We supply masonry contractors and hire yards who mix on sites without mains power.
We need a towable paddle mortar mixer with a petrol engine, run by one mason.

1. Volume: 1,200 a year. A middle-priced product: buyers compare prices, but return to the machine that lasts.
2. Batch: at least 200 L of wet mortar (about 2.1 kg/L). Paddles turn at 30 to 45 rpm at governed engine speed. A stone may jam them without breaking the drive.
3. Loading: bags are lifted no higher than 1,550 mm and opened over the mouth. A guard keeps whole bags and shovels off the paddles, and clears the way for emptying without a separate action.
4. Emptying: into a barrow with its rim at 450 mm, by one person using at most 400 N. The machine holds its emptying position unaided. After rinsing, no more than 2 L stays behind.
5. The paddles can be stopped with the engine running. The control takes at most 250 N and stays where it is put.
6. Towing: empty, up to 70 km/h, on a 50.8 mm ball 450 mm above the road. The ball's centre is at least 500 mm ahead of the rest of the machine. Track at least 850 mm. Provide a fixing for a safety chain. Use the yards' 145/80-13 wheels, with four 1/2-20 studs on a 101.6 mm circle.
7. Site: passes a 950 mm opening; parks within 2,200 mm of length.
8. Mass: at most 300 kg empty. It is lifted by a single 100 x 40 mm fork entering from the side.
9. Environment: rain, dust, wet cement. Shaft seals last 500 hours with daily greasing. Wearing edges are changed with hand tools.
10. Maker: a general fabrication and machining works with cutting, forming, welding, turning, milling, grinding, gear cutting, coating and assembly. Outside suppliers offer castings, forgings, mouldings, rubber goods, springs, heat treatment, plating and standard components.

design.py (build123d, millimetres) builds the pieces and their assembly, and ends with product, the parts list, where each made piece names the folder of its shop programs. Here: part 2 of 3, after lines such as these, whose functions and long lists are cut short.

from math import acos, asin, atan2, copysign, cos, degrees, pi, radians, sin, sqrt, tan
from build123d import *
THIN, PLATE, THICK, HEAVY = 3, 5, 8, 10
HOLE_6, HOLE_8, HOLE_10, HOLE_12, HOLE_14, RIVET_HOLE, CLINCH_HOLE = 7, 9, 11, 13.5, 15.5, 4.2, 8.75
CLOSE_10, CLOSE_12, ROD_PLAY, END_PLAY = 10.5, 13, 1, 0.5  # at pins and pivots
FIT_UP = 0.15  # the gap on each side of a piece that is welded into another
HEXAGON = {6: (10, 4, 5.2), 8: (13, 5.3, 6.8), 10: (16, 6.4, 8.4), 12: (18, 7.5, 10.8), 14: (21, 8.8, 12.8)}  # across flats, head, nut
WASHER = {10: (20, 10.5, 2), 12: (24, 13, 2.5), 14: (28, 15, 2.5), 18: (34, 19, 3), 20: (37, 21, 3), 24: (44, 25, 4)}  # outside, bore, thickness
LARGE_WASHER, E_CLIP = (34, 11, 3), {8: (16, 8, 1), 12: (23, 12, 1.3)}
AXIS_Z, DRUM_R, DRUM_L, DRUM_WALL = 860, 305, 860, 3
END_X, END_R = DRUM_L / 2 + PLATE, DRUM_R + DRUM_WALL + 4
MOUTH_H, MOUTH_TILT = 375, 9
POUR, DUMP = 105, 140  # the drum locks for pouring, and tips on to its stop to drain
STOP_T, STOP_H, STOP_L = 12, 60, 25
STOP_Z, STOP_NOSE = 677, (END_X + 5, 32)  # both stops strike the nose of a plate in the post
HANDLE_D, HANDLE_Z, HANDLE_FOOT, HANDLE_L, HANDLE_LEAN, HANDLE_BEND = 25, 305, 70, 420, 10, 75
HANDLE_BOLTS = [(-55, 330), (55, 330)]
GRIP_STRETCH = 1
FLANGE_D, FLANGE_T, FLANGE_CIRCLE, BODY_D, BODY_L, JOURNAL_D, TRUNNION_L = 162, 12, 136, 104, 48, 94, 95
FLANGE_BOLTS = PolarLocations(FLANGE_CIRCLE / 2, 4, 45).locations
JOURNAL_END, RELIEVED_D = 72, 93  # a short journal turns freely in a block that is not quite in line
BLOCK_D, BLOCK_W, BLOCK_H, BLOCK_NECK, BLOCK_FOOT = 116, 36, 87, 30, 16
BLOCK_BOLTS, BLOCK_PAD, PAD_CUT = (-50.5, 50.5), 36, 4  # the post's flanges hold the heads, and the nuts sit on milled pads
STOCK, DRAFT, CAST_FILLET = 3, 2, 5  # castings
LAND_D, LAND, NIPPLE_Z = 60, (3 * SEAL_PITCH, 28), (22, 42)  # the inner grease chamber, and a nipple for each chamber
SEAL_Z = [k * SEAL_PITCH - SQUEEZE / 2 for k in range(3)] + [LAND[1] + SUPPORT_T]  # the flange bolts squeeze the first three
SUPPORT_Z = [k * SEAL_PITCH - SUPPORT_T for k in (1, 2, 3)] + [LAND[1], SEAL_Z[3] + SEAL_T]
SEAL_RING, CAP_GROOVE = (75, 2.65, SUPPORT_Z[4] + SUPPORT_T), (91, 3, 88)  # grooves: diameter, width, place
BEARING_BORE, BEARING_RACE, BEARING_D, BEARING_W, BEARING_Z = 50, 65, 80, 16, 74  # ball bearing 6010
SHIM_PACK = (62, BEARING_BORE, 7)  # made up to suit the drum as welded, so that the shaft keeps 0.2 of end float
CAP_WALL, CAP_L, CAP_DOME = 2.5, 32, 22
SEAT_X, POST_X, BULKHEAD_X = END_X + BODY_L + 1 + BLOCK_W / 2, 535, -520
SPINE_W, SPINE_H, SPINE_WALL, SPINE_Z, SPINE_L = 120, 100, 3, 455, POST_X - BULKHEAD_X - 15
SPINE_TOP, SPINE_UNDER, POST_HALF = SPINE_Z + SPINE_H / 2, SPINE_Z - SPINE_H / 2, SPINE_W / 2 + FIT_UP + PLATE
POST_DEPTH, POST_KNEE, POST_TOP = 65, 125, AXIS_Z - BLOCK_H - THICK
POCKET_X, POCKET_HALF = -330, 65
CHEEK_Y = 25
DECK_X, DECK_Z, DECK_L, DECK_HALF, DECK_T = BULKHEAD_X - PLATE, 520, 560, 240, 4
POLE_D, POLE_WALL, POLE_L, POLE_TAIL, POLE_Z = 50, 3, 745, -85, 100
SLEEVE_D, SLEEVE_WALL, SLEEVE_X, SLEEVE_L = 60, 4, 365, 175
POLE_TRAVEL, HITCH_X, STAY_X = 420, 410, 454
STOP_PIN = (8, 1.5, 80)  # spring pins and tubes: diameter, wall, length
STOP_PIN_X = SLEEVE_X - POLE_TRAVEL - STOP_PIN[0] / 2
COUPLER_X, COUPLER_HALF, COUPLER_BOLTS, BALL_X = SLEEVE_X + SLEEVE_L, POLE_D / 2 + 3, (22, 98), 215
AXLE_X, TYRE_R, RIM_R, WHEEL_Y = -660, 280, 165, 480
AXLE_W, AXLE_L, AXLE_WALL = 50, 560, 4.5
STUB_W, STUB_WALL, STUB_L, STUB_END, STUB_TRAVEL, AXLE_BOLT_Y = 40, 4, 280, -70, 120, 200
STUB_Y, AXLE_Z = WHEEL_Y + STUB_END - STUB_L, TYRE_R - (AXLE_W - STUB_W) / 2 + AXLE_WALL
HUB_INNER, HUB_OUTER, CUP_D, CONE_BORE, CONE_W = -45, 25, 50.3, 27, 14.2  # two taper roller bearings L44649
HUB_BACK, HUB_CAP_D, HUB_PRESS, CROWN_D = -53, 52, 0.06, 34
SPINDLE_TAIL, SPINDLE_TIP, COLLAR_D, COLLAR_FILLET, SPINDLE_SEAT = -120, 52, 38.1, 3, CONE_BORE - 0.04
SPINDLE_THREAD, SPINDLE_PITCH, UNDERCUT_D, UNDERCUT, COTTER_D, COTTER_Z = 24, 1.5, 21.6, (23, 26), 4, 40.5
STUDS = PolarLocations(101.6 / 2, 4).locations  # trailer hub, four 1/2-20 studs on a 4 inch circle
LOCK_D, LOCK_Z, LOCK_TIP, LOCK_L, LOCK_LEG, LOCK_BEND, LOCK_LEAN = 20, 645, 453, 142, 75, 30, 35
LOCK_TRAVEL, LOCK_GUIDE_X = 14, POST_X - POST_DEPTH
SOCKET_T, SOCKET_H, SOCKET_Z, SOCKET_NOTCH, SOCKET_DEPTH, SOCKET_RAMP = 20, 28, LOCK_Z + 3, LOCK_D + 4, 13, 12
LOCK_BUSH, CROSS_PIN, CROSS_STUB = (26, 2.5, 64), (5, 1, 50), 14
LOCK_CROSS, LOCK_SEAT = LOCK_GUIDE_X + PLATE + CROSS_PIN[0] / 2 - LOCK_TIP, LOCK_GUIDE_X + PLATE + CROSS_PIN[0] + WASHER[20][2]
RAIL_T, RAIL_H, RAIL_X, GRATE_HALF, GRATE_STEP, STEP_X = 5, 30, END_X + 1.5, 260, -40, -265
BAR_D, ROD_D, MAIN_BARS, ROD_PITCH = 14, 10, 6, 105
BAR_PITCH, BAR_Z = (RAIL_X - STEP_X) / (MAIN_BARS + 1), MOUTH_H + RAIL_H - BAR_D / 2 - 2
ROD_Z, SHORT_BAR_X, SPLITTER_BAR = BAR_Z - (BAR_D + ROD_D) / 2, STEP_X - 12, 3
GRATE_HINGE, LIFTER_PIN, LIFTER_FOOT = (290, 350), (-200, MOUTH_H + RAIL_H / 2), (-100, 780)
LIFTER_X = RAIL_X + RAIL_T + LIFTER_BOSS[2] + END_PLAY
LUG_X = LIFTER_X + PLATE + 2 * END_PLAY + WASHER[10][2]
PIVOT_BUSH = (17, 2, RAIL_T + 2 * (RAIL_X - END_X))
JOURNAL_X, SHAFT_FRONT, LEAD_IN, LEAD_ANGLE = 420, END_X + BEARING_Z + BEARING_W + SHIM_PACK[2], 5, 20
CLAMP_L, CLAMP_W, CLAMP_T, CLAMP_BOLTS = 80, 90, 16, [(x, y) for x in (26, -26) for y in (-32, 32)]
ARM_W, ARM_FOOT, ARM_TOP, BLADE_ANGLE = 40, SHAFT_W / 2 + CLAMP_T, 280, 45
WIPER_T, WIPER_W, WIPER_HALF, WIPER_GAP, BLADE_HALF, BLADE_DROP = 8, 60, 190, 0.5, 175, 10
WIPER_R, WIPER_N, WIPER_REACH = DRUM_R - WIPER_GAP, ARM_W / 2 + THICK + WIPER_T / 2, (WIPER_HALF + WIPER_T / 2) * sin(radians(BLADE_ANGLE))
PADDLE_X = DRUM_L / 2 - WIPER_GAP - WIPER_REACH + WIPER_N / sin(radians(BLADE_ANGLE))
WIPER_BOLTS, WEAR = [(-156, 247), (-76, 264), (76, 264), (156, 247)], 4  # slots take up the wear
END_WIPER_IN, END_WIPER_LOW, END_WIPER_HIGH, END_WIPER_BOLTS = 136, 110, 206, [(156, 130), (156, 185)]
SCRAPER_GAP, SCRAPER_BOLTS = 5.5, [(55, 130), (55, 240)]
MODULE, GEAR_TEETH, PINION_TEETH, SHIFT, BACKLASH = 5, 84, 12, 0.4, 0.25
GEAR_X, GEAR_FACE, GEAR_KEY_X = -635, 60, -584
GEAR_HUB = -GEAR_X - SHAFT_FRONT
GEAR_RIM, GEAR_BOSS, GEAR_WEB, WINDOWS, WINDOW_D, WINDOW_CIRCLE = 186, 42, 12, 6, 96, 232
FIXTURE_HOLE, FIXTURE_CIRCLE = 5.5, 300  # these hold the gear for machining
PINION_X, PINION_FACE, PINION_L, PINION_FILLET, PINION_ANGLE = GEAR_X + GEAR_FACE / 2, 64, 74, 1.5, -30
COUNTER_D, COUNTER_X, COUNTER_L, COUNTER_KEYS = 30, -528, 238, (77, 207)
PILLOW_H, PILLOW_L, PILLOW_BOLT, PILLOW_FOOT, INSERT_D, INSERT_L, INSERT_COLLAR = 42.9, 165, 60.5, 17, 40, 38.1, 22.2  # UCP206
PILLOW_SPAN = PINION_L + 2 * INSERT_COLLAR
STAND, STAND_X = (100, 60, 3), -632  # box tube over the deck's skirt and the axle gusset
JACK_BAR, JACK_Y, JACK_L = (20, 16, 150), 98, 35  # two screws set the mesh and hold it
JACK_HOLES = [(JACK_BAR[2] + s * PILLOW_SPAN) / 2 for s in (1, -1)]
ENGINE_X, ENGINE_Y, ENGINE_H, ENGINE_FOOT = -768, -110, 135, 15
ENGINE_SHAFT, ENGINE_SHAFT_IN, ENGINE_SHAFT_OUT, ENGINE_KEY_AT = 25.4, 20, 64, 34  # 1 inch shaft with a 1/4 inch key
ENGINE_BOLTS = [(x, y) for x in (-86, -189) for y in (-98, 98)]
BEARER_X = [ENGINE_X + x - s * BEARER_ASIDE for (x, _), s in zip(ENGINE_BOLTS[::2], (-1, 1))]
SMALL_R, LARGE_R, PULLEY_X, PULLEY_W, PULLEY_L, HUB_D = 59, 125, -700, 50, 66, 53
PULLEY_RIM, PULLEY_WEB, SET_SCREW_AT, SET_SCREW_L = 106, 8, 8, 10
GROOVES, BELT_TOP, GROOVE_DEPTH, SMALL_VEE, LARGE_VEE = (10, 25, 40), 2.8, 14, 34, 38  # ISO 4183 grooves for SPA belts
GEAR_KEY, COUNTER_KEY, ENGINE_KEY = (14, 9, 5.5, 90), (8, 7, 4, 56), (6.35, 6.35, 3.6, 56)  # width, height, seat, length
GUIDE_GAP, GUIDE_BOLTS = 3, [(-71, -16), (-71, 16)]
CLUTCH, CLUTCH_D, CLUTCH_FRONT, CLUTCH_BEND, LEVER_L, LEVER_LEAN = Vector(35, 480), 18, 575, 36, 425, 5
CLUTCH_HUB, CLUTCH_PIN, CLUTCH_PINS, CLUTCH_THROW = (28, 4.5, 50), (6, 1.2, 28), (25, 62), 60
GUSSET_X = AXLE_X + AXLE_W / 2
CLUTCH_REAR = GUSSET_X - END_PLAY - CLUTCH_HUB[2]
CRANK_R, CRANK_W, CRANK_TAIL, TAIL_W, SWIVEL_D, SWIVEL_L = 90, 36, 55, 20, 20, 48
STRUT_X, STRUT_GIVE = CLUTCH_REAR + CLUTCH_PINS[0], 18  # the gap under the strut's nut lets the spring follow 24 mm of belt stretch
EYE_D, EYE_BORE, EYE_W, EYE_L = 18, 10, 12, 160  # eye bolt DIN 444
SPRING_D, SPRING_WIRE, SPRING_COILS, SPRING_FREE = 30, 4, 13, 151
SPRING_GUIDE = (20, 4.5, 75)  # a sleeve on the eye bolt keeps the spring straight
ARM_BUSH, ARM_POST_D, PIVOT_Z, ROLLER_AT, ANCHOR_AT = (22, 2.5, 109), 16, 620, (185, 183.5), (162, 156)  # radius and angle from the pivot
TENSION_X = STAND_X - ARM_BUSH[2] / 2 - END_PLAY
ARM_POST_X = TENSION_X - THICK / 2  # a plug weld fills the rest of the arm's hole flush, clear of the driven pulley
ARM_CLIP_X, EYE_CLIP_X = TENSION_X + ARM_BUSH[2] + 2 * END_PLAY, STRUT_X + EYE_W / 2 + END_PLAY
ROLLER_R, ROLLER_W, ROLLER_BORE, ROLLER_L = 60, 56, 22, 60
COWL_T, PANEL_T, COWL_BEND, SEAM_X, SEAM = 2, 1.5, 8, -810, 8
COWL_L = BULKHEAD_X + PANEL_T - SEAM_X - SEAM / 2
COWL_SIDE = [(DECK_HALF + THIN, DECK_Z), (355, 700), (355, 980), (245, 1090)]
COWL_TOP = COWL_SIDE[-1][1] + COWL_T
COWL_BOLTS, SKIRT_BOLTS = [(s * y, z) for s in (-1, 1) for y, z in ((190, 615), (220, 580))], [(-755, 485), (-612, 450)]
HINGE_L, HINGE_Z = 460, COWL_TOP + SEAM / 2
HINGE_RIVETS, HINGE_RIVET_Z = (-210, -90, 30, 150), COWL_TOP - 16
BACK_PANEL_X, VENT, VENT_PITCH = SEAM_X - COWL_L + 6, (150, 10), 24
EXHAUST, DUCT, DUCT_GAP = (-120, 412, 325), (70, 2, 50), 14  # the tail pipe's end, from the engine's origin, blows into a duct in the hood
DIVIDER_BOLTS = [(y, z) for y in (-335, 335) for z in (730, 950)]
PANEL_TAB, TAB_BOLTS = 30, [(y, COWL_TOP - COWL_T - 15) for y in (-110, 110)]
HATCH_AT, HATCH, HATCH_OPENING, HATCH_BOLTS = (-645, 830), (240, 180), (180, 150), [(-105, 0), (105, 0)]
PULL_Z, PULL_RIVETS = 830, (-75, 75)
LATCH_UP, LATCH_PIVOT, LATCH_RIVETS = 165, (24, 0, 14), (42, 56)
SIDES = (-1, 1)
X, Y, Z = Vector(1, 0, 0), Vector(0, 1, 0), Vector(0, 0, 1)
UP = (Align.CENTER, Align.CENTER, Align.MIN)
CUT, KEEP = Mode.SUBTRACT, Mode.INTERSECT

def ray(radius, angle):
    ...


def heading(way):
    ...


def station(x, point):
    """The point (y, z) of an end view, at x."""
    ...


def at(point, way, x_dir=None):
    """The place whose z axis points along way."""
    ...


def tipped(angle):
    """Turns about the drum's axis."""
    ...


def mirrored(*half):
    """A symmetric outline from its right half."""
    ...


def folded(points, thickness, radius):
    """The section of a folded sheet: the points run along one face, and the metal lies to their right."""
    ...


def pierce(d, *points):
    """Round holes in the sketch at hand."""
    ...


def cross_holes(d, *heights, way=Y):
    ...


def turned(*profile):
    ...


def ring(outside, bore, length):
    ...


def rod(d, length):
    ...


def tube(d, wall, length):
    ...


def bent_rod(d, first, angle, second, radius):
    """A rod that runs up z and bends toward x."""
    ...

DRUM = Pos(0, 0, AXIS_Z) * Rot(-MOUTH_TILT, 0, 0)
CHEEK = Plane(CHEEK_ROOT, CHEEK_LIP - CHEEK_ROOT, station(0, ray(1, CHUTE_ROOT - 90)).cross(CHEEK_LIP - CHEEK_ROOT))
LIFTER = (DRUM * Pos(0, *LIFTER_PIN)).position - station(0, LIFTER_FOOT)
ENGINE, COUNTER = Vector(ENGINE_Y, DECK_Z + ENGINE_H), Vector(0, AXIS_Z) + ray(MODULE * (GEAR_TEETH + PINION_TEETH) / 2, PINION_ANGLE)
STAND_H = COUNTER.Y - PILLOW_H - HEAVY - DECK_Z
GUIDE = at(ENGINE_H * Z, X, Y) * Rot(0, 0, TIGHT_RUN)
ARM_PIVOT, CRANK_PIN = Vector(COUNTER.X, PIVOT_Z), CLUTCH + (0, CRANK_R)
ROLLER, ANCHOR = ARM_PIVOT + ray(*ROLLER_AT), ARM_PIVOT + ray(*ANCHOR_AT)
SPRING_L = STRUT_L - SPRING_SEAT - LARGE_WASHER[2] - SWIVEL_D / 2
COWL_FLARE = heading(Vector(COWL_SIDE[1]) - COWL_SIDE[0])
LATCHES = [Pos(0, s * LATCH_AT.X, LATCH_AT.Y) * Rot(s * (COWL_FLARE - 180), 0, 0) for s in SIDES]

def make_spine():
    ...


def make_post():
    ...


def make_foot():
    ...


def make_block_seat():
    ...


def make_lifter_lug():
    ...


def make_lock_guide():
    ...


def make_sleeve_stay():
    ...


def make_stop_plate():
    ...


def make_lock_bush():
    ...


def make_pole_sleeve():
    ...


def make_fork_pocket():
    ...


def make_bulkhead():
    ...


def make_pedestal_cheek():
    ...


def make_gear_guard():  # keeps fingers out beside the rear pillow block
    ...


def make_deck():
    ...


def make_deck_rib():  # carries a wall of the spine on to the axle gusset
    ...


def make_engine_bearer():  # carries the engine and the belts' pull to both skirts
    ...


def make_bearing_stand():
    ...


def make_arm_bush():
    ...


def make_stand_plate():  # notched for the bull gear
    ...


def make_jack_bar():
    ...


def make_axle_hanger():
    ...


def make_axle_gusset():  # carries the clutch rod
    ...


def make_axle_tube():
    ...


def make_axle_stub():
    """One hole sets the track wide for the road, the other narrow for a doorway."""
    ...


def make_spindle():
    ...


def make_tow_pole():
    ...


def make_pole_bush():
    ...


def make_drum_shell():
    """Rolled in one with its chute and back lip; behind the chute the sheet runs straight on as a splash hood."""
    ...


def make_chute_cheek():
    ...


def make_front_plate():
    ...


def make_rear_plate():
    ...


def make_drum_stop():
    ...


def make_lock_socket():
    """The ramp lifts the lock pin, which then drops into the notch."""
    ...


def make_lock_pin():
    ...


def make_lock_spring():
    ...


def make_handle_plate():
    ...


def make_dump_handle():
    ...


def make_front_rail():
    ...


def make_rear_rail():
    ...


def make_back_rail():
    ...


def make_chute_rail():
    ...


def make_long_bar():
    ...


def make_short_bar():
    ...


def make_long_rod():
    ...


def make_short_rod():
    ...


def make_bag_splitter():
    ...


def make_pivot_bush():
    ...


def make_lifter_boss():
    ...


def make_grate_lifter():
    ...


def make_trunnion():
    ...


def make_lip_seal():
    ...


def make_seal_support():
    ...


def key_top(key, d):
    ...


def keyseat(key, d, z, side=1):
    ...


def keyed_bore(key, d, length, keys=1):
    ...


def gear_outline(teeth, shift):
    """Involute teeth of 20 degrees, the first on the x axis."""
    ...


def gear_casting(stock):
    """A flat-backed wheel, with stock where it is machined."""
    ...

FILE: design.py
def make_bull_gear():
    """An open gear, greased through the hatch in the cowl."""
    with BuildPart() as gear:
        add(gear_casting(0))
        Cylinder(GEAR_RIM + 5, GEAR_HUB, align=UP, mode=KEEP)
        with BuildSketch():
            add(gear_outline(GEAR_TEETH, -SHIFT))
            Circle(GEAR_RIM + 2, mode=CUT)
        extrude(amount=GEAR_FACE)
        with PolarLocations(FIXTURE_CIRCLE / 2, WINDOWS):
            Hole(FIXTURE_HOLE / 2)
        keyed_bore(GEAR_KEY, BEARING_BORE, GEAR_HUB, keys=2)
    return gear.part


def screwed_hub(key, d, length):
    """A keyed bore with an M8 hole for a set screw over the key."""
    keyed_bore(key, d, length)
    with Locations(at((HUB_D / 2, 0, length - SET_SCREW_AT), X)):
        Hole(4, HUB_D / 2 - d / 2)


def make_pinion():
    """Its bosses stand between the collars of the two pillow bearings."""
    with BuildPart() as pinion:
        extrude(gear_outline(PINION_TEETH, SHIFT), PINION_FACE / 2, Z, both=True)
        Cylinder(INSERT_D / 2, PINION_L)
        fillet(pinion.edges().filter_by(GeomType.CIRCLE).group_by(SortBy.RADIUS)[0].sort_by(Axis.Z)[1:3], PINION_FILLET)
        with Locations(-PINION_L / 2 * Z):
            keyed_bore(COUNTER_KEY, COUNTER_D, PINION_L)
    return pinion.part


def make_countershaft():
    with BuildPart() as shaft:
        Cylinder(COUNTER_D / 2, COUNTER_L, align=UP)
        chamfer(shaft.edges().filter_by(GeomType.CIRCLE), 1)
        for z in COUNTER_KEYS:
            keyseat(COUNTER_KEY, COUNTER_D, z)
    return shaft.part


def vee(depth, angle):
    """The section of an SPA belt or its groove about the datum line, where it is 11 wide."""
    return mirrored(*((5.5 + h * tan(radians(angle / 2)), h) for h in (BELT_TOP - depth, BELT_TOP)))


def belt_grooves(datum, angle):
    for z in GROOVES:
        add(turned(*((datum + h, z + w) for w, h in vee(GROOVE_DEPTH, angle))), mode=CUT)


def make_engine_pulley():
    with BuildPart() as pulley:
        Cylinder(SMALL_R + BELT_TOP, PULLEY_W, align=UP)
        Cylinder(HUB_D / 2, PULLEY_L, align=UP)
        belt_grooves(SMALL_R, SMALL_VEE)
        screwed_hub(ENGINE_KEY, ENGINE_SHAFT, PULLEY_L)
    return pulley.part


def pulley_casting(stock):
    """Hub, web and rim, parted in the middle of the web, with stock where it is machined."""
    middle, hub, rim = PULLEY_W / 2, HUB_D / 2 + STOCK, LARGE_R + BELT_TOP
    sides = (-stock, middle - PULLEY_WEB / 2, -stock), (PULLEY_L + stock, middle + PULLEY_WEB / 2, PULLEY_W + stock)
    low, high = ([(0, end), (hub, end), (hub + 1.5, web), (PULLEY_RIM - 1, web), (PULLEY_RIM, face), (rim + stock, face)] for end, web, face in sides)
    with BuildPart() as pulley:
        with BuildSketch(Plane.XZ) as half:
            Polygon(*low, (rim + 1.3 * stock, middle), *reversed(high))
            fillet(half.vertices().filter_by(lambda v: abs(v.Y - middle) < PULLEY_WEB and v.X < PULLEY_RIM), CAST_FILLET)
        revolve()
    return pulley.part


def make_driven_pulley():
    with BuildPart() as pulley:
        add(pulley_casting(0))
        with Locations(PULLEY_W * Z):
            add(ring(2 * HUB_D, HUB_D, PULLEY_L), mode=CUT)
        belt_grooves(LARGE_R, LARGE_VEE)
        screwed_hub(COUNTER_KEY, COUNTER_D, PULLEY_L)
    return pulley.part


def make_belt_guide():
    """It stands close over both runs, so that slack belts bow out of the engine pulley's grooves."""
    over, back, ahead = SMALL_R + BELT_TOP + GUIDE_GAP, 85, 25
    with BuildPart() as guide:
        with BuildSketch(Plane.YZ.offset(-back)):
            add(folded(mirrored((-over, PULLEY_X - ENGINE_X), (-over, THIN)), THIN, THIN))
        extrude(amount=back + ahead)
        with BuildSketch():
            SlotCenterPoint((ahead, 0), (0, 0), HUB_D + 8)
            with Locations(*GUIDE_BOLTS):
                Circle(HOLE_8 / 2)
        extrude(amount=THIN, mode=CUT)
    return guide.part


# ---- Clutch

def make_clutch_lever():
    """Lever and rod in one; the rod runs back through the spine."""
    with BuildPart() as lever:
        add(bent_rod(CLUTCH_D, CLUTCH_FRONT - CLUTCH_REAR, 90, LEVER_L, CLUTCH_BEND))
        chamfer(lever.faces().filter_by(GeomType.PLANE).edges(), 1)
        cross_holes(CLUTCH_PIN[0], *CLUTCH_PINS, way=ray(1, LEVER_LEAN))
    return lever.part


def make_arm_hub():
    with BuildPart() as hub:
        add(tube(*CLUTCH_HUB))
        cross_holes(CLUTCH_PIN[0], CLUTCH_PINS[0], way=X)
    return hub.part

def make_clutch_crank():
    """On, its flank lies against the edge of the deck's window; off, its tail lies under the deck."""
    tail = ray(CRANK_TAIL, CLUTCH_THROW + degrees(acos((DECK_Z - DECK_T - CLUTCH.Y - TAIL_W / 2) / CRANK_TAIL)))
    with BuildPart() as crank:
        with BuildSketch():
            Circle(CLUTCH_HUB[0] / 2 + THICK)
            SlotCenterPoint((CRANK_R / 2, 0), (0, 0), CRANK_W)
            SlotCenterPoint(tail / 2, tail, TAIL_W)
            pierce(CLUTCH_HUB[0] + 2 * FIT_UP, (0, 0))
            pierce(SWIVEL_D + END_PLAY, (CRANK_R, 0))
        extrude(amount=PLATE / 2, both=True)
    return crank.part

def make_crank_swivel():
    with BuildPart() as swivel:
        Cylinder(SWIVEL_D / 2, SWIVEL_L)
        cross_holes(CLOSE_10, 0)
    return swivel.part


def make_clutch_spring():
    return tube(SPRING_D, SPRING_WIRE, SPRING_L)


def make_spring_guide():
    return tube(*SPRING_GUIDE)


def make_tension_arm():
    with BuildPart() as arm:
        with BuildSketch():
            Polygon((0, 0), ray(*ANCHOR_AT), ray(*ROLLER_AT))
            offset(amount=CRANK_W / 2)
            pierce(ARM_POST_D + 2 * FIT_UP, (0, 0))
            pierce(CLOSE_12, ray(*ROLLER_AT))
        extrude(amount=-THICK)
    return arm.part


def post_outline(d, clip, z, *step):
    """A post on the tension arm, whose end of diameter d has the groove for an E-clip at z."""
    _, root, width = E_CLIP[clip]
    high, end = z + width + 0.05, z + 5
    return [(0, 0), (ARM_POST_D / 2, 0), *step, (d / 2, z), (root / 2, z), (root / 2, high), (d / 2, high), (d / 2, end - 1), (d / 2 - 1, end), (0, end)]


def arm_post_outline():
    return post_outline(ARM_POST_D, 12, ARM_CLIP_X - ARM_POST_X)


def anchor_post_outline():
    pin, shoulder = EYE_BORE - 0.1, STRUT_X - EYE_W / 2 - TENSION_X
    return post_outline(pin, 8, EYE_CLIP_X - TENSION_X, (ARM_POST_D / 2, shoulder), (pin / 2, shoulder))


def make_arm_post():
    return turned(*arm_post_outline())


def make_anchor_post():
    return turned(*anchor_post_outline())


# ---- Cowl

def cowl_outline(inset=0):
    with BuildSketch() as outline:
        Polygon(*mirrored(*COWL_SIDE))
        if inset:
            offset(amount=-inset)
        fillet(outline.vertices().sort_by(Axis.Y)[2:], COWL_BEND)
    return outline.sketch


def plain_wrap():
    """Either half of the cowl; the seam is at x = 0."""
    hem = Vector(COWL_SIDE[0]) + ray(4, COWL_FLARE)
    with BuildPart() as wrap:
        with BuildSketch(Plane.YZ):
            add(folded(mirrored((hem.X, hem.Y), *COWL_SIDE[1:]), COWL_T, COWL_BEND))
        extrude(amount=COWL_L)
        with Locations(*LATCHES), Locations(*[(x - SEAM / 2, 0) for x in LATCH_RIVETS]):
            Hole(RIVET_HOLE / 2, COWL_T)
    return wrap.part


def make_cowl_wrap():
    """The fixed half. Unbolted, it slides off backward with the hood, and the drum can then be lifted out with its gear."""
    with BuildPart() as wrap:
        add(plain_wrap())
        with BuildSketch(Plane.XZ.offset(-COWL_SIDE[1][0])), Locations((HATCH_AT[0] - SEAM_X - SEAM / 2, HATCH_AT[1])):
            RectangleRounded(*HATCH_OPENING, 10)
            with Locations(*HATCH_BOLTS):
                Circle(CLINCH_HOLE / 2)
        extrude(amount=-COWL_T, mode=CUT)
    return wrap.part


def make_hatch():  # over the gears, pillow bearings and belts
    with BuildPart() as hatch:
        with BuildSketch():
            RectangleRounded(*HATCH, 10)
            pierce(HOLE_6, *HATCH_BOLTS)
        extrude(amount=COWL_T)
    return hatch.part


def make_panel_tab():
    with BuildPart() as tab:
        Box(PANEL_TAB, PANEL_TAB, COWL_T, align=UP)
        Hole(CLINCH_HOLE / 2)
    return tab.part


def make_hood_wrap():
    with BuildPart() as wrap:
        add(plain_wrap())
        with BuildSketch(Plane.XZ.offset(COWL_SIDE[1][0])):  # exhaust and hot air leave on the side away from the chute
            with Locations((SEAM_X - SEAM / 2 - ENGINE_X - EXHAUST[0], DECK_Z + EXHAUST[2])):
                Circle(DUCT[0] / 2 + FIT_UP)
            with Locations((195, 840)), GridLocations(0, VENT_PITCH, 1, 10):
                SlotOverall(*VENT)
        extrude(amount=COWL_T, mode=CUT)
    return wrap.part


def make_exhaust_duct():
    return tube(*DUCT)


def make_seam_rib():
    with BuildPart() as rib:
        with BuildSketch(Plane.YZ):
            add(cowl_outline())
            add(cowl_outline(38), mode=CUT)
            with Locations((0, DECK_Z)):
                Rectangle(2 * DECK_HALF + 20, 200, mode=CUT)
                Rectangle(3 * DECK_HALF, 60, mode=CUT)
            pierce(RIVET_HOLE, *[(y, HINGE_RIVET_Z) for y in HINGE_RIVETS])
            pierce(CLINCH_HOLE, *DIVIDER_BOLTS)
        extrude(amount=COWL_T)
    return rib.part


def make_front_panel():
    with BuildPart() as panel:
        with BuildSketch(Plane.YZ):
            add(cowl_outline())
            Polygon(*mirrored((115, DECK_Z), (115, POST_TOP - 12), (POST_HALF + 3, POST_TOP - 12), (POST_HALF + 3, POST_TOP + 30),
                              (BLOCK_D / 2, AXIS_Z)), mode=CUT)  # round the pedestal and the pillow block
            pierce(BLOCK_D + 8, (0, AXIS_Z))
            pierce(HOLE_10, *COWL_BOLTS)
            pierce(HOLE_6, *TAB_BOLTS)
        extrude(amount=PANEL_T)
    return panel.part


def make_divider():
    with BuildPart() as divider:
        with BuildSketch(Plane.YZ):
            add(cowl_outline(4))
            with Locations((0, COWL_TOP)):
                Rectangle(3 * DECK_HALF, 64, mode=CUT)
            with Locations((ENGINE_Y, DECK_Z)):
                RectangleRounded(200, 460, 90, mode=CUT)
            pierce(HOLE_6, *DIVIDER_BOLTS)
        extrude(amount=-PANEL_T)
    return divider.part


def make_back_panel():  # vents and starter opening
    with BuildPart() as panel:
        with BuildSketch(Plane.YZ):
            add(cowl_outline())
            with Locations((ENGINE_Y, DECK_Z)):
                RectangleRounded(230, 500, 30, mode=CUT)
            with Locations((200, 910)), GridLocations(0, VENT_PITCH, 1, 8):  # well aside from the fan's intake
                SlotOverall(*VENT, mode=CUT)
            pierce(RIVET_HOLE, *[(y, PULL_Z) for y in PULL_RIVETS])
        extrude(amount=PANEL_T)
    return panel.part


def skirt_foot(bolt):
    drop = DECK_Z - bolt[1]
    with BuildPart() as foot:
        with BuildSketch(Plane.YZ):
            add(folded([ray(35, COWL_FLARE), (0, 0), (0, -drop - 20)], THIN, THIN))
        extrude(amount=22, both=True)
        cross_holes(HOLE_10, -drop)
    return foot.part


def make_cowl_foot():
    return skirt_foot(SKIRT_BOLTS[0])


def make_front_foot():
    return skirt_foot(SKIRT_BOLTS[1])


# ---- Bought parts

def hexagon(flats, height, bore=0):
    with BuildPart() as body:
        with BuildSketch():
            RegularPolygon(flats / 2, 6, major_radius=False)
            if bore:
                Circle(bore / 2, mode=CUT)
        extrude(amount=height)
    return body.part


def make_bolt(d, length):
    with BuildPart() as bolt:
        add([hexagon(*HEXAGON[d][:2]), rod(d, -length)])
    return bolt.part


def make_lock_nut(d):
    flats, _, height = HEXAGON[d]
    with BuildPart() as nut:
        add([hexagon(flats, height, d), ring(0.85 * flats, d, height + 0.3 * d)])
    return nut.part


def make_clinch_nut():
    return turned((3, -0.9), (CLINCH_HOLE / 2, -0.9), (CLINCH_HOLE / 2, 0), (5.5, 0), (5.5, 4), (3, 4))


def make_rivet():
    return turned((0, -6.4), (2.4, -5.6), (3.5, -4), (2, -4), (2, 0), (3.5, 0), (2.4, 1.6), (0, 2.4))


def make_key(key):
    width, height, _, length = key
    with BuildPart() as body:
        with BuildSketch():
            SlotOverall(length, width)
        extrude(amount=height)
    return body.part


def make_cap(bore, wall, length):
    """A cap or grip, with its closed end on z = 0."""
    with BuildPart() as cap:
        add(turned((0, 0), (bore / 2, 0), (bore / 2, -length), (bore / 2 + wall, -length), (bore / 2 + wall, wall), (0, wall)))
        fillet(cap.edges().sort_by(Axis.Z)[-1], 2 * wall)
    return cap.part


def make_trunnion_cap():
    with BuildPart() as cap:
        Cylinder(RELIEVED_D / 2 - 0.25 + CAP_WALL, CAP_L, align=UP)
        fillet(cap.edges().sort_by(Axis.Z)[-1], CAP_DOME)
        offset(amount=-CAP_WALL, openings=cap.faces().sort_by(Axis.Z)[0])
        with Locations(CAP_GROOVE[1] * Z):  # bead
            Torus(RELIEVED_D / 2, 0.9)
    return cap.part


def make_bearing_ring(outside, bore, mode):
    with BuildPart() as race:
        add(ring(outside, bore, BEARING_W))
        with Locations(BEARING_W / 2 * Z):
            Torus(BEARING_RACE / 2, 3, mode=mode)
    return race.part


def make_clip(outside, bore, thickness, gap):
    with BuildPart() as clip:
        add(ring(outside, bore, thickness))
        Box(outside, gap, thickness, align=(Align.MIN, Align.CENTER, Align.MIN), mode=CUT)
    return clip.part


def make_eye_bolt():
    with BuildPart() as bolt:
        Cylinder(EYE_BORE / 2, EYE_L, align=UP)
        with Locations(Plane.YZ):
            Cylinder(EYE_D / 2, EYE_W)
            Hole(EYE_BORE / 2)
    return bolt.part


def make_nipple():
    with BuildPart() as nipple:
        add([hexagon(7, 3), turned((0, -5.5), (3, -5.5), (3, 3), (2.2, 6), (3.2, 8), (2, 10.5), (0, 10.5))])
    return nipple.part


def make_tyre():
    with BuildPart() as tyre:
        with BuildSketch(Plane.XZ):
            with BuildLine():
                bead = Polyline((RIM_R, 0), (RIM_R, 55), (RIM_R + 14, 55), (RIM_R + 14, 60))
                wall = ThreePointArc(bead @ 1, (222, 71), (TYRE_R - 11, 52))
                shoulder = RadiusArc(wall @ 1, (TYRE_R, 20), 70)
                Line(shoulder @ 1, (TYRE_R, 0))
                mirror(about=Plane.XZ)
            make_face()
            with Locations((TYRE_R, 0)), GridLocations(0, 22, 1, 4):
                Rectangle(12, 5, mode=CUT)
        revolve()
        with PolarLocations(TYRE_R, 60):
            Box(10, 5, 150, mode=CUT)
    return tyre.part


def make_rim():
    with BuildPart() as rim:
        add(turned((33, 0), (72, 0), (95, 18), (140, 22), (160, 10), (160, -58), (178, -58), (178, -55), (RIM_R, -55), (RIM_R, 55),
                   (178, 55), (178, 61), (173, 61), (161, 56), (155, 18), (141, 26), (94, 22), (71, 4), (33, 4)))
        with Locations(*STUDS):
            Hole(7)
        with Locations(ray(148, -20) + 20 * Z):  # valve stem
            Cylinder(5, 32, align=UP)
    return rim.part


def make_wheel_hub():
    cup, cap = (CUP_D - HUB_PRESS) / 2, (HUB_CAP_D - HUB_PRESS) / 2
    with BuildPart() as hub:
        add(turned((cup, HUB_BACK), (32, HUB_BACK), (34, -10), (68, -10), (68, 0), (32, 0), (30, 40), (cap, 40), (cap, 28), (cup, 28)))
        with Locations((HUB_INNER + CONE_W) * Z):
            add(tube(CUP_D, 3, HUB_OUTER - HUB_INNER - 2 * CONE_W))
        with Locations(*STUDS):
            Cylinder(6.35, 22, align=UP)
    return hub.part


def make_hub_seal():
    lip, case = COLLAR_D / 2 - 0.4, CUP_D / 2 + 0.1
    return turned((lip, 5), (lip + 2, 0), (case, 0), (case, 7), (case - 1.5, 7), (case - 1.5, 2), (lip + 3.5, 2), (lip + 2, 6))


def make_bearing_cone():
    bore = CONE_BORE / 2
    return turned((bore, COLLAR_FILLET), (bore + COLLAR_FILLET, 0), (20, 0), (20, 3.5), (17, CONE_W), (bore, CONE_W))


def make_bearing_cup():
    return turned((20, 3.5), (CUP_D / 2, 3.5), (CUP_D / 2, CONE_W), (17, CONE_W))


def make_castle_nut():
    with BuildPart() as nut:
        add([hexagon(36, 9, SPINDLE_THREAD), ring(CROWN_D, SPINDLE_THREAD, 15)])
        with Locations(9 * Z), PolarLocations(0, 3, 90):
            Box(2 * CROWN_D, 5.5, 6, align=UP, mode=CUT)
    return nut.part


def make_cotter_pin():
    neck = CROWN_D / 2 + 0.25
    with BuildPart() as pin:
        with BuildLine(Plane.XZ) as wire:
            FilletPolyline(*mirrored((8, neck + 4.5), (1, neck), (1, -neck), (3.5, -neck - 3), (2.5, -neck - 6)), radius=1.5)
        with BuildSketch(wire.line ^ 0):
            Circle(0.9)
        sweep()
    return pin.part


def make_coupler():
    """For a 2 inch ball, with its latch shut."""
    top = COUPLER_HALF
    with BuildPart() as coupler:
        with BuildSketch(Plane.XY.offset(-POLE_D / 2)):
            Polygon((0, -top), (150, -top), (BALL_X - 15, -24), (BALL_X - 15, 24), (150, top), (0, top))
        extrude(amount=POLE_D / 2 + top)
        fillet(coupler.edges().group_by(Axis.Z)[-1].filter_by(lambda e: e.center().X > 1), 13)
        with BuildSketch(Plane.XZ.shift_origin(BALL_X * X)) as dome:
            Polygon((0, -POLE_D / 2), (33, -POLE_D / 2), (33, top + 3), (0, top + 3))
            fillet(dome.vertices().group_by(Axis.Y)[-1].sort_by(Axis.X)[-1], 30)
        revolve(axis=Axis(BALL_X * X, Z))
        with BuildSketch(Plane.XY.offset(-POLE_D / 2)):  # lip
            SlotCenterPoint((BALL_X - 25, 0), (BALL_X, 0), 80)
        extrude(amount=4)
        with BuildSketch(Plane.XZ):  # latch
            Polygon((150, top), (190, top), (190, 55), (180, 60), (100, 65), (100, 55), (140, 45))
        extrude(amount=12, both=True)
        with BuildSketch(Plane.YZ), Locations((0, -10)):  # channel
            RectangleRounded(POLE_D, POLE_D + 20, 10)
        extrude(amount=150, mode=CUT)
        with Locations((BALL_X, 0, -4)):
            Sphere(25.6, mode=CUT)
            Hole(25.6, 25)
        with Locations((30, 0, top), (105, 0, top)):
            Hole(CLOSE_12 / 2, 4)
        with Locations(*[at(x * X, Y) for x in COUPLER_BOLTS]):
            Hole(CLOSE_12 / 2)
    return coupler.part


def make_pole_plug():
    bore = POLE_D - 2 * POLE_WALL
    with BuildPart() as plug:
        add([rod(POLE_D, -3), tube(bore - 3, 2, 14)])
        with Locations(4 * Z, 8 * Z, 12 * Z):  # ribs
            add(tube(bore + 1, 3, 1.5))
    return plug.part


def make_hitch_pin():
    return turned((0, -75), (5, -75), (6, -74), (6, 0), (10, 0), (10, 8), (0, 8))


def make_engine():
    crankcase, tank = ((-135, 0, 125), (140, 170, 220)), ((-180, -30, 335), (225, 240, 120))
    muffler, air_cleaner = ((EXHAUST[0], 190, EXHAUST[2]), (105, 160, 130)), ((-250, 190, 325), (120, 160, 150))
    with BuildPart() as engine:
        for middle, size in crankcase, tank, muffler, air_cleaner:
            with Locations(middle):
                Box(*size)
        fillet(engine.edges(), 14)
        with Locations((-137, 0, 0)):  # foot and tank bracket
            Box(135, 230, ENGINE_FOOT, align=UP)
            Box(90, 110, 280, align=UP)
        with Locations(Pos(-180, 0, ENGINE_H) * Rot(-60, 0, 0)):  # cylinder
            Box(130, 110, 270, align=UP)
        with Locations(at(ENGINE_H * Z, -X)):  # reducer, fan housing, recoil starter
            add(turned((0, 0), (85, 0), (85, 208), (128, 208), (128, 270), (95, 290), (88, 325), (0, 325)))
            add(rod(ENGINE_SHAFT, ENGINE_SHAFT_IN), mode=CUT)
        with Locations(at(EXHAUST, -Y)):  # tail pipe
            Cylinder(13, 200, align=UP)
        with Locations(at((-265, 75, 215), -X)):  # the stop switch, which like the starter is in reach with the hood shut
            Cylinder(12, 55, align=UP)
        with Locations((-180, -30, 395)):  # filler cap
            Cylinder(30, 18, align=UP)
        with Locations(*[(x, y, ENGINE_FOOT) for x, y in ENGINE_BOLTS]):
            Hole(HOLE_10 / 2, ENGINE_FOOT)
        with Locations(GUIDE), Locations(*GUIDE_BOLTS):  # M8
            Hole(4, 18)
    return engine.part


def make_engine_shaft():
    with BuildPart() as shaft:
        with Locations(-ENGINE_SHAFT_IN * Z):
            Cylinder(ENGINE_SHAFT / 2, ENGINE_SHAFT_IN + ENGINE_SHAFT_OUT, align=UP)
        keyseat(ENGINE_KEY, ENGINE_SHAFT, ENGINE_KEY_AT)
    return shaft.part


def make_pillow_bearing():
    with BuildPart() as housing:
        Cylinder(41, 26)
        with BuildSketch(Plane.XZ.offset(PILLOW_H)):
            RectangleRounded(PILLOW_L, 48, 16)
            with GridLocations(2 * PILLOW_BOLT, 0, 2, 1):
                SlotOverall(21, 17, mode=CUT)
        extrude(amount=-PILLOW_FOOT)
        Hole(INSERT_D / 2)
        with Locations(at(ray(40, 45), ray(1, 45))):
            add(make_nipple())
    return housing.part


INSERT_SCREW = at((COUNTER_D / 2 + 6, 0, 17), X)


def make_pillow_insert():
    with BuildPart() as insert:
        with Locations((INSERT_COLLAR - INSERT_L) * Z):
            add(ring(INSERT_D, COUNTER_D, INSERT_L))
        with Locations(INSERT_SCREW):  # M6
            Hole(3, 8)
    return insert.part


def make_belt():
    wheels = [(ENGINE, SMALL_R), (ROLLER, -ROLLER_R - BELT_TOP), (COUNTER, LARGE_R)]
    runs = list(zip(wheels, wheels[1:] + wheels[:1]))
    normals = [heading(b - a) - degrees(acos((ra - rb) / (b - a).length)) for (a, ra), (b, rb) in runs]
    with BuildPart() as belt:
        with BuildLine():
            for k, ((a, ra), (b, rb)) in enumerate(runs):
                TangentArc(a + ray(ra, normals[k - 1]), a + ray(ra, normals[k]), tangent=ray(1, normals[k - 1] + 90))
                Line(a + ray(ra, normals[k]), b + ray(rb, normals[k]))
        with BuildSketch(Plane(ENGINE + ray(SMALL_R, normals[-1]), Z, ray(1, normals[-1] + 90))):
            Polygon(*vee(10, LARGE_VEE))
        sweep()
    return belt.part


def make_hinge_leaf(pin):
    """Half of a continuous hinge along y; the fixed half carries the pin."""
    knuckles, r = 5, SEAM / 2
    with BuildPart() as leaf:
        with Locations((r - 1, 0, -19)):
            Box(2, HINGE_L, 29)
        with BuildSketch(*[Plane.XZ.offset(HINGE_L * (k / knuckles - 0.5)) for k in range(knuckles)]):
            Circle(r)
            Polygon((r, 0), (r - 2, 0), (r - 2, -5), (r, -5))
        extrude(amount=HINGE_L / knuckles / 2 - END_PLAY)
        Cylinder(2 if pin else 2.1, HINGE_L, rotation=(90, 0, 0), mode=Mode.ADD if pin else CUT)
        with Locations(*[at((0, y, HINGE_RIVET_Z - HINGE_Z), X) for y in HINGE_RIVETS]):
            Hole(RIVET_HOLE / 2)
    return leaf.part


def make_hood_handle():
    with BuildPart() as handle:
        with BuildLine(Plane.XZ) as bow:
            FilletPolyline(*mirrored((55, 0), (55, 40)), radius=18)
        with BuildSketch(bow.line ^ 0):
            Circle(7)
        sweep()
        with BuildSketch(), Locations(*[(x, 0) for x in PULL_RIVETS]):
            SlotOverall(60, 24)
            Circle(RIVET_HOLE / 2, mode=CUT)
        extrude(amount=2.5)
    return handle.part

def make_latch_anchor():
    with BuildPart() as anchor:
        with BuildSketch(Plane.XZ):
            Polygon((14, 0), (64, 0), (64, 2), (34, 2), (30, 20), (18, 20), (14, 2))
        extrude(amount=12, both=True)
        with Locations(LATCH_PIVOT):
            Box(30, 19, 24, mode=CUT)
            Cylinder(2.5, 20, rotation=(90, 0, 0))
        with Locations(*[(x, 0) for x in LATCH_RIVETS]):
            Hole(RIVET_HOLE / 2)
    return anchor.part


def make_latch_strap():
    with BuildPart() as strap:
        Cylinder(8, 18, rotation=(90, 0, 0))
        with Locations(at((0, 0, 0), -X)):
            add(turned((0, 0), (5, 0), (5, 44), (9, 44), (9, 50), (5, 56), (5, 75), (0, 75)))
        with Locations((-75, 0, 0)):
            Cylinder(7, 55, rotation=(90, 0, 0))
        Cylinder(2.6, 18, rotation=(90, 0, 0), mode=CUT)
    return strap.part


def make_latch_keeper():
    with BuildPart() as keeper:
        with BuildSketch(Plane.XZ):
            Polygon((-64, 0), (-18, 0), (-18, 24), (-20.3, 24), (-20.3, 2), (-64, 2))
        extrude(amount=12, both=True)
        with Locations((-19, 0, 9)):
            Box(6, 10.6, 20, align=UP, mode=CUT)
        with Locations(*[(-x, 0) for x in LATCH_RIVETS]):
            Hole(RIVET_HOLE / 2)
    return keeper.part


def raised(places, z):
    return [place * Pos(0, 0, z) for place in places]

def under(places, grip):
    """Where the nuts of these bolts sit."""
    return [place * Rot(180, 0, 0) for place in raised(places, -grip)]


if __name__ == "__main__":
    wheels = [at((AXLE_X, s * WHEEL_Y, TYRE_R), s * Y, X) for s in SIDES]
    hub_bearings = [w * place for w in wheels for place in (at(HUB_INNER * Z, Z), at(HUB_OUTER * Z, -Z))]
    ends = [DRUM * at(s * END_X * X, s * X, Z) for s in SIDES]
    blocks = [at((s * SEAT_X, 0, AXIS_Z), X, Y) for s in SIDES]
    nipples = [e * at((BODY_D / 2, 0, z), X) for e in ends for z in NIPPLE_Z] + [b * at((0, BLOCK_D / 2, 0), Y) for b in blocks]
    handle = DRUM * Pos(END_X + THICK + HANDLE_D / 2, 0, HANDLE_Z)
    grip = handle * Pos(0, 0, HANDLE_FOOT) * Rot(0, HANDLE_LEAN, 0) * Pos(0, 0, HANDLE_L)
    lock = at((LOCK_TIP, 0, LOCK_Z), X, -Z) * Rot(0, 0, -LOCK_LEAN)
    stops = [tipped(turn) * at((END_X + STOP_L / 2, y, STOP_Z), -Y, Z) for turn, y in ((-DUMP, STOP_NOSE[1]), (0, SPINE_W / 2 + STOP_H))]
    sockets = [tipped(turn) * at((END_X, 0, SOCKET_Z), -s * Z, s * Y) for turn, s in zip((0, -POUR), SIDES)]
    pivots = [DRUM * at(station(s * END_X, GRATE_HINGE), s * X) for s in SIDES]

    # Paddles 1 and 2 are at the ends, 3 and 4 in the centre; a hand of 1 pushes the mix toward +x.
    clamps = [Pos(x, 0, AXIS_Z) * Rot(turn, 0, 0) for x, turn in ((-PADDLE_X, 180), (PADDLE_X, 0), (0, 90), (0, 270))]
    hands = (1, -1, 1, -1)
    blades = [c * Rot(0, 0, -h * BLADE_ANGLE) * Pos(h * WIPER_N, WIPER_N, 0) for c, h in zip(clamps, hands)]
    behind, ahead = Pos(0, -(WIPER_T + THICK) / 2, 0), Pos(0, (WIPER_T + THIN) / 2, 0)
    outward = list(zip(blades, (Rot(0, 0, 180), Rot(0, 0, 0))))
    scrapers = [c * Rot(180, 0, 0) * flip for c, (_, flip) in zip(clamps, outward)]
    shaft = at(AXIS_Z * Z, X, Z)
    shaft_ends = [at((GEAR_X, 0, AXIS_Z), -X), at((SHAFT_FRONT, 0, AXIS_Z), X)]

    keyed = station(0, ray(1, PINION_ANGLE + 180 / PINION_TEETH))
    counter, pinion, driven = (at(station(x, COUNTER), -X, keyed) for x in (COUNTER_X, PINION_X, PULLEY_X))
    pillows = [station(PINION_X - s * PILLOW_SPAN / 2, COUNTER) for s in SIDES]
    inserts = [at(point, s * X, Z) for point, s in zip(pillows, SIDES)]
    jack_bar = at(station(PINION_X - JACK_BAR[2] / 2, COUNTER + (JACK_Y, JACK_BAR[0] / 2 - PILLOW_H)), X, Z)
    jacks = [jack_bar * at(z * Z, -Y) for z in JACK_HOLES]
    engine = Pos(ENGINE_X, ENGINE_Y, DECK_Z)
    engine_shaft, driver = at(station(ENGINE_X, ENGINE), X, Z), at(station(PULLEY_X, ENGINE), -X, Z)
    set_screws = [hub * at((key_top(key, d) + SET_SCREW_L, 0, PULLEY_L - SET_SCREW_AT), X)
                  for hub, key, d in ((driven, COUNTER_KEY, COUNTER_D), (driver, ENGINE_KEY, ENGINE_SHAFT))]
    crank = at(station(CLUTCH_REAR, CLUTCH), X, Z)
    lever = crank * Rot(0, 0, -LEVER_LEAN)
    strut_way = station(0, CRANK_PIN - ANCHOR).normalized()
    strut, swivel = at(station(STRUT_X, ANCHOR), strut_way, X), at(station(STRUT_X, CRANK_PIN), X, strut_way.cross(X))
    roller = at(station(TENSION_X - THICK, ROLLER), -X)
    hatch = at((HATCH_AT[0], COWL_SIDE[1][0] + COWL_T, HATCH_AT[1]), Y, X)
    tabs = [at(station(BULKHEAD_X, p), -X, Y) for p in TAB_BOLTS]
    hood_handle = at((BACK_PANEL_X, 0, PULL_Z), -X, Y)
    halves = [Pos(SEAM_X, 0, 0) * Rot(0, 0, turn) for turn in (0, 180)]
    latches = [Pos(SEAM_X, 0, 0) * place for place in LATCHES]
    straps = [place * Pos(LATCH_PIVOT) for place in latches]

    axle_bolts = [Pos(AXLE_X, s * AXLE_BOLT_Y, AXLE_Z + AXLE_W / 2) for s in SIDES]
    coupler_bolts = [at((COUPLER_X + x, -COUPLER_HALF, POLE_Z), -Y) for x in COUPLER_BOLTS]
    trunnion_bolts = [e * p * at(-PLATE * Z, -Z) for e in ends for p in FLANGE_BOLTS]
    block_bolts = [at((s * SEAT_X, y, POST_TOP), -Z, X) for s in SIDES for y in BLOCK_BOLTS]
    handle_bolts = [DRUM * at(station(DRUM_L / 2, p), -X) for p in HANDLE_BOLTS]
    lug_bolt = at(station(LUG_X + THICK, LIFTER_FOOT), X)
    boss_bolt = DRUM * at(station(LIFTER_X + PLATE + END_PLAY, LIFTER_PIN), X)
    clamp_bolts = [c * Pos(x, y, ARM_FOOT) for c in (*scrapers, clamps[2]) for x, y in CLAMP_BOLTS]
    wiper_bolts = [b * at((-h * u, WIPER_T / 2 + THIN, z), Y) for k, (b, h) in enumerate(zip(blades, hands))
                   for u, z in WIPER_BOLTS + (END_WIPER_BOLTS if k < 2 else [])]
    scraper_bolts = [s * at((x, HEAVY / 2 + PLATE, z), Y) for s in scrapers for x, z in SCRAPER_BOLTS]
    pillow_bolts = [Pos(point + (0, s * PILLOW_BOLT, PILLOW_FOOT - PILLOW_H)) for point in pillows for s in SIDES]
    engine_bolts = [engine * Pos(x, y, ENGINE_FOOT) for x, y in ENGINE_BOLTS]
    guide_holes = [GUIDE * Pos(*p) for p in GUIDE_BOLTS]
    guide_bolts = [engine * place for place in raised(guide_holes, THIN)]
    panel_bolts = [at(station(BULKHEAD_X + PANEL_T, p), X) for p in COWL_BOLTS]
    skirt_bolts = [at((x, s * (DECK_HALF + THIN), z), s * Y) for x, z in SKIRT_BOLTS for s in SIDES]
    skirt_nuts = under(skirt_bolts[:2], THIN + DECK_T) + under(skirt_bolts[2:], THIN + DECK_T + PLATE)
    feet = [Pos(x, 0, 0) * Rot(0, 0, turn) * Pos(0, *COWL_SIDE[0]) for x, _ in SKIRT_BOLTS for turn in (180, 0)]
    hatch_bolts = [hatch * Pos(*p, COWL_T) for p in HATCH_BOLTS]
    cover_bolts = hatch_bolts + under(tabs, PANEL_T)
    divider_bolts = [at(station(SEAM_X + SEAM / 2 - PANEL_T, p), -X) for p in DIVIDER_BOLTS]
    nut_10, nut_12 = make_lock_nut(10), make_lock_nut(12)

    assembly = Compound(children=[
        at((BULKHEAD_X, 0, SPINE_Z), X, Y) * make_spine(),  # Spine
        Pos(POST_X, 0, 0) * make_post(),  # Post
        Pos(POST_X, 0, 0) * make_foot(),  # Foot
        *[Pos(s * SEAT_X, 0, POST_TOP) for s in SIDES] * make_block_seat(),  # Block seat
        Pos(LUG_X, *LIFTER_FOOT) * make_lifter_lug(),  # Lifter lug
        Pos(LOCK_GUIDE_X, 0, LOCK_Z) * make_lock_guide(),  # Lock guide
        Pos(0, 0, STOP_Z) * make_stop_plate(),  # Stop plate
        Pos(STAY_X, 0, POLE_Z) * make_sleeve_stay(),  # Sleeve stay
        at((LOCK_SEAT + LOCK_TRAVEL, 0, LOCK_Z), X) * make_lock_bush(),  # Lock bush
        at((SLEEVE_X, 0, POLE_Z), X, Z) * make_pole_sleeve(),  # Pole sleeve
        Pos(POCKET_X, 0, SPINE_UNDER) * make_fork_pocket(),  # Fork pocket
        Pos(BULKHEAD_X, 0, 0) * make_bulkhead(),  # Bulkhead
        *[Pos(BULKHEAD_X, s * CHEEK_Y, SPINE_TOP) for s in SIDES] * make_pedestal_cheek(),  # Pedestal cheek
        Pos(BULKHEAD_X - THIN, 0, AXIS_Z) * make_gear_guard(),  # Gear guard
        Pos(DECK_X, 0, DECK_Z) * make_deck(),  # Deck
        *[Pos((DECK_X + GUSSET_X + PLATE) / 2, s * (SPINE_W - THIN) / 2, SPINE_UNDER) for s in SIDES] * make_deck_rib(),  # Deck rib
        *[Pos(x, 0, DECK_Z - DECK_T) for x in BEARER_X] * make_engine_bearer(),  # Engine bearer
        Pos(STAND_X, COUNTER.X, DECK_Z) * make_bearing_stand(),  # Bearing stand
        at(station(TENSION_X + END_PLAY, ARM_PIVOT), X) * make_arm_bush(),  # Arm bush
        Pos(PINION_X, COUNTER.X, DECK_Z + STAND_H) * make_stand_plate(),  # Stand plate
        jack_bar * make_jack_bar(),  # Jack bar
        *[Pos(AXLE_X, s * (DECK_HALF - DECK_T - PLATE / 2), AXLE_Z) for s in SIDES] * make_axle_hanger(),  # Axle hanger
        Pos(GUSSET_X, 0, 0) * make_axle_gusset(),  # Axle gusset
        at((AXLE_X, -AXLE_L / 2, AXLE_Z), Y, X) * make_axle_tube(),  # Axle tube

        *raised(wheels, STUB_END - STUB_L) * make_axle_stub(),  # Axle stub
        *wheels * make_spindle(),  # Spindle
        *axle_bolts * make_bolt(12, 65),  # Axle bolt
        *under(axle_bolts, AXLE_WALL + STUB_W) * ring(*WASHER[12]),  # Axle washer
        *under(axle_bolts, AXLE_WALL + STUB_W + WASHER[12][2]) * nut_12,  # Axle nut
        *hub_bearings * make_bearing_cone(),  # Bearing cone
        *hub_bearings * make_bearing_cup(),  # Bearing cup
        *wheels * make_wheel_hub(),  # Wheel hub
        *raised(wheels, HUB_BACK) * make_hub_seal(),  # Hub seal
        *raised(wheels, HUB_OUTER) * ring(*WASHER[24]),  # Spindle washer
        *raised(wheels, HUB_OUTER + WASHER[24][2]) * make_castle_nut(),  # Spindle nut
        *[w * at(COTTER_Z * Z, Y, X) for w in wheels] * make_cotter_pin(),  # Cotter pin
        *raised(wheels, SPINDLE_TIP + 15) * make_cap(HUB_CAP_D - 2, 1, 35),  # Hub cap
        *wheels * make_rim(),  # Rim
        *wheels * make_tyre(),  # Tyre
        *[w * p for w in raised(wheels, 4) for p in STUDS] * hexagon(20.6, 14, 12.7),  # Wheel nut
        at((POLE_TAIL, 0, POLE_Z), X, Y) * make_tow_pole(),  # Tow pole
        *under(coupler_bolts, COUPLER_HALF - POLE_D / 2) * make_pole_bush(),  # Pole bush
        at((POLE_TAIL, 0, POLE_Z), X) * make_pole_plug(),  # Pole plug
        at((STOP_PIN_X, 0, POLE_Z + POLE_D / 2), -Z) * tube(*STOP_PIN),  # Pole stop pin
        at((HITCH_X, SLEEVE_D / 2, POLE_Z), Y) * make_hitch_pin(),  # Hitch pin
        Pos(COUPLER_X, 0, POLE_Z) * make_coupler(),  # Coupler
        *coupler_bolts * make_bolt(12, 80),  # Coupler bolt
        *under(coupler_bolts, 2 * COUPLER_HALF) * nut_12,  # Coupler nut

        DRUM * make_drum_shell(),  # Drum shell
        DRUM * CHEEK.location * make_chute_cheek(),  # Chute cheek
        DRUM * Pos(DRUM_L / 2, 0, 0) * make_front_plate(),  # Front plate
        DRUM * Pos(-END_X, 0, 0) * make_rear_plate(),  # Rear plate
        *stops * make_drum_stop(),  # Drum stop
        *sockets * make_lock_socket(),  # Lock socket
        lock * make_lock_pin(),  # Lock pin
        lock * at((0, CROSS_STUB, LOCK_CROSS), -Y) * tube(*CROSS_PIN),  # Lock cross pin
        at((LOCK_SEAT, 0, LOCK_Z), -X) * ring(*WASHER[20]),  # Lock washer
        at((LOCK_SEAT, 0, LOCK_Z), X) * make_lock_spring(),  # Lock spring
        DRUM * Pos(END_X, 0, HANDLE_BOLTS[0][1]) * make_handle_plate(),  # Handle plate
        handle * make_dump_handle(),  # Dump handle
        grip * make_cap(HANDLE_D - GRIP_STRETCH, 4.5, 115),  # Handle grip
        *handle_bolts * make_bolt(10, 30),  # Handle bolt
        *under(handle_bolts, PLATE + THICK) * nut_10,  # Handle nut

        DRUM * Pos(RAIL_X, 0, 0) * make_front_rail(),  # Front rail
        DRUM * Pos(-RAIL_X - RAIL_T, 0, 0) * make_rear_rail(),  # Rear rail
        DRUM * at((-RAIL_X, GRATE_HALF - RAIL_T / 2, MOUTH_H + RAIL_H / 2), X, Y) * make_back_rail(),  # Back rail
        DRUM * Pos(0, 0, MOUTH_H) * make_chute_rail(),  # Chute rail
        *[DRUM * at((RAIL_X - (k + 1) * BAR_PITCH, GRATE_HALF - RAIL_T, BAR_Z), -Y) for k in range(MAIN_BARS)] * make_long_bar(),  # Long bar
        *[DRUM * at((SHORT_BAR_X - k * BAR_PITCH, GRATE_HALF - RAIL_T, BAR_Z), -Y) for k in (0, 1)] * make_short_bar(),  # Short bar

        *[DRUM * at((RAIL_X, k * ROD_PITCH, ROD_Z), -X) for k in (0.5, 1.5)] * make_long_rod(),  # Long rod
        *[DRUM * at((RAIL_X, -k * ROD_PITCH, ROD_Z), -X) for k in (0.5, 1.5)] * make_short_rod(),  # Short rod
        DRUM * at((RAIL_X - SPLITTER_BAR * BAR_PITCH + BAR_D / 2, 0, BAR_Z - BAR_D / 2), X, Y) * make_bag_splitter(),  # Bag splitter
        DRUM * at(station(RAIL_X + RAIL_T, LIFTER_PIN), X) * make_lifter_boss(),  # Lifter boss
        *pivots * make_pivot_bush(),  # Pivot bush
        *raised(pivots, PIVOT_BUSH[2]) * ring(*WASHER[12]),  # Grate washer
        *raised(pivots, PIVOT_BUSH[2] + WASHER[12][2]) * make_bolt(12, 35),  # Grate bolt
        *under(pivots, PLATE) * nut_12,  # Grate nut
        at(station(LIFTER_X, LIFTER_FOOT), X, LIFTER) * make_grate_lifter(),  # Grate lifter
        lug_bolt * make_bolt(10, 30),  # Lug bolt
        *under([lug_bolt], THICK) * ring(*WASHER[10]),  # Lug washer
        boss_bolt * make_bolt(10, 50),  # Boss bolt
        *[at(station(LIFTER_X - END_PLAY, LIFTER_FOOT), -X), DRUM * at(station(RAIL_X, LIFTER_PIN), -X)] * nut_10,  # Lifter nut

        *ends * make_trunnion(),  # Trunnion
        *[e * Pos(0, 0, z) for e in ends for z in SEAL_Z] * make_lip_seal(),  # Lip seal
        *[e * Pos(0, 0, z) for e in ends for z in SUPPORT_Z] * make_seal_support(),  # Seal support
        *raised(ends, SEAL_RING[2]) * make_clip(SEAL_RING[0], 64, 2.5, 8),  # Seal circlip
        *raised(ends, BEARING_Z) * make_bearing_ring(BEARING_D, BEARING_RACE, CUT),  # Bearing outer
        *raised(ends, BEARING_Z) * make_bearing_ring(BEARING_RACE, BEARING_BORE, Mode.ADD),  # Bearing inner

        *raised(ends, BEARING_Z + BEARING_W) * ring(*SHIM_PACK),  # Shim pack
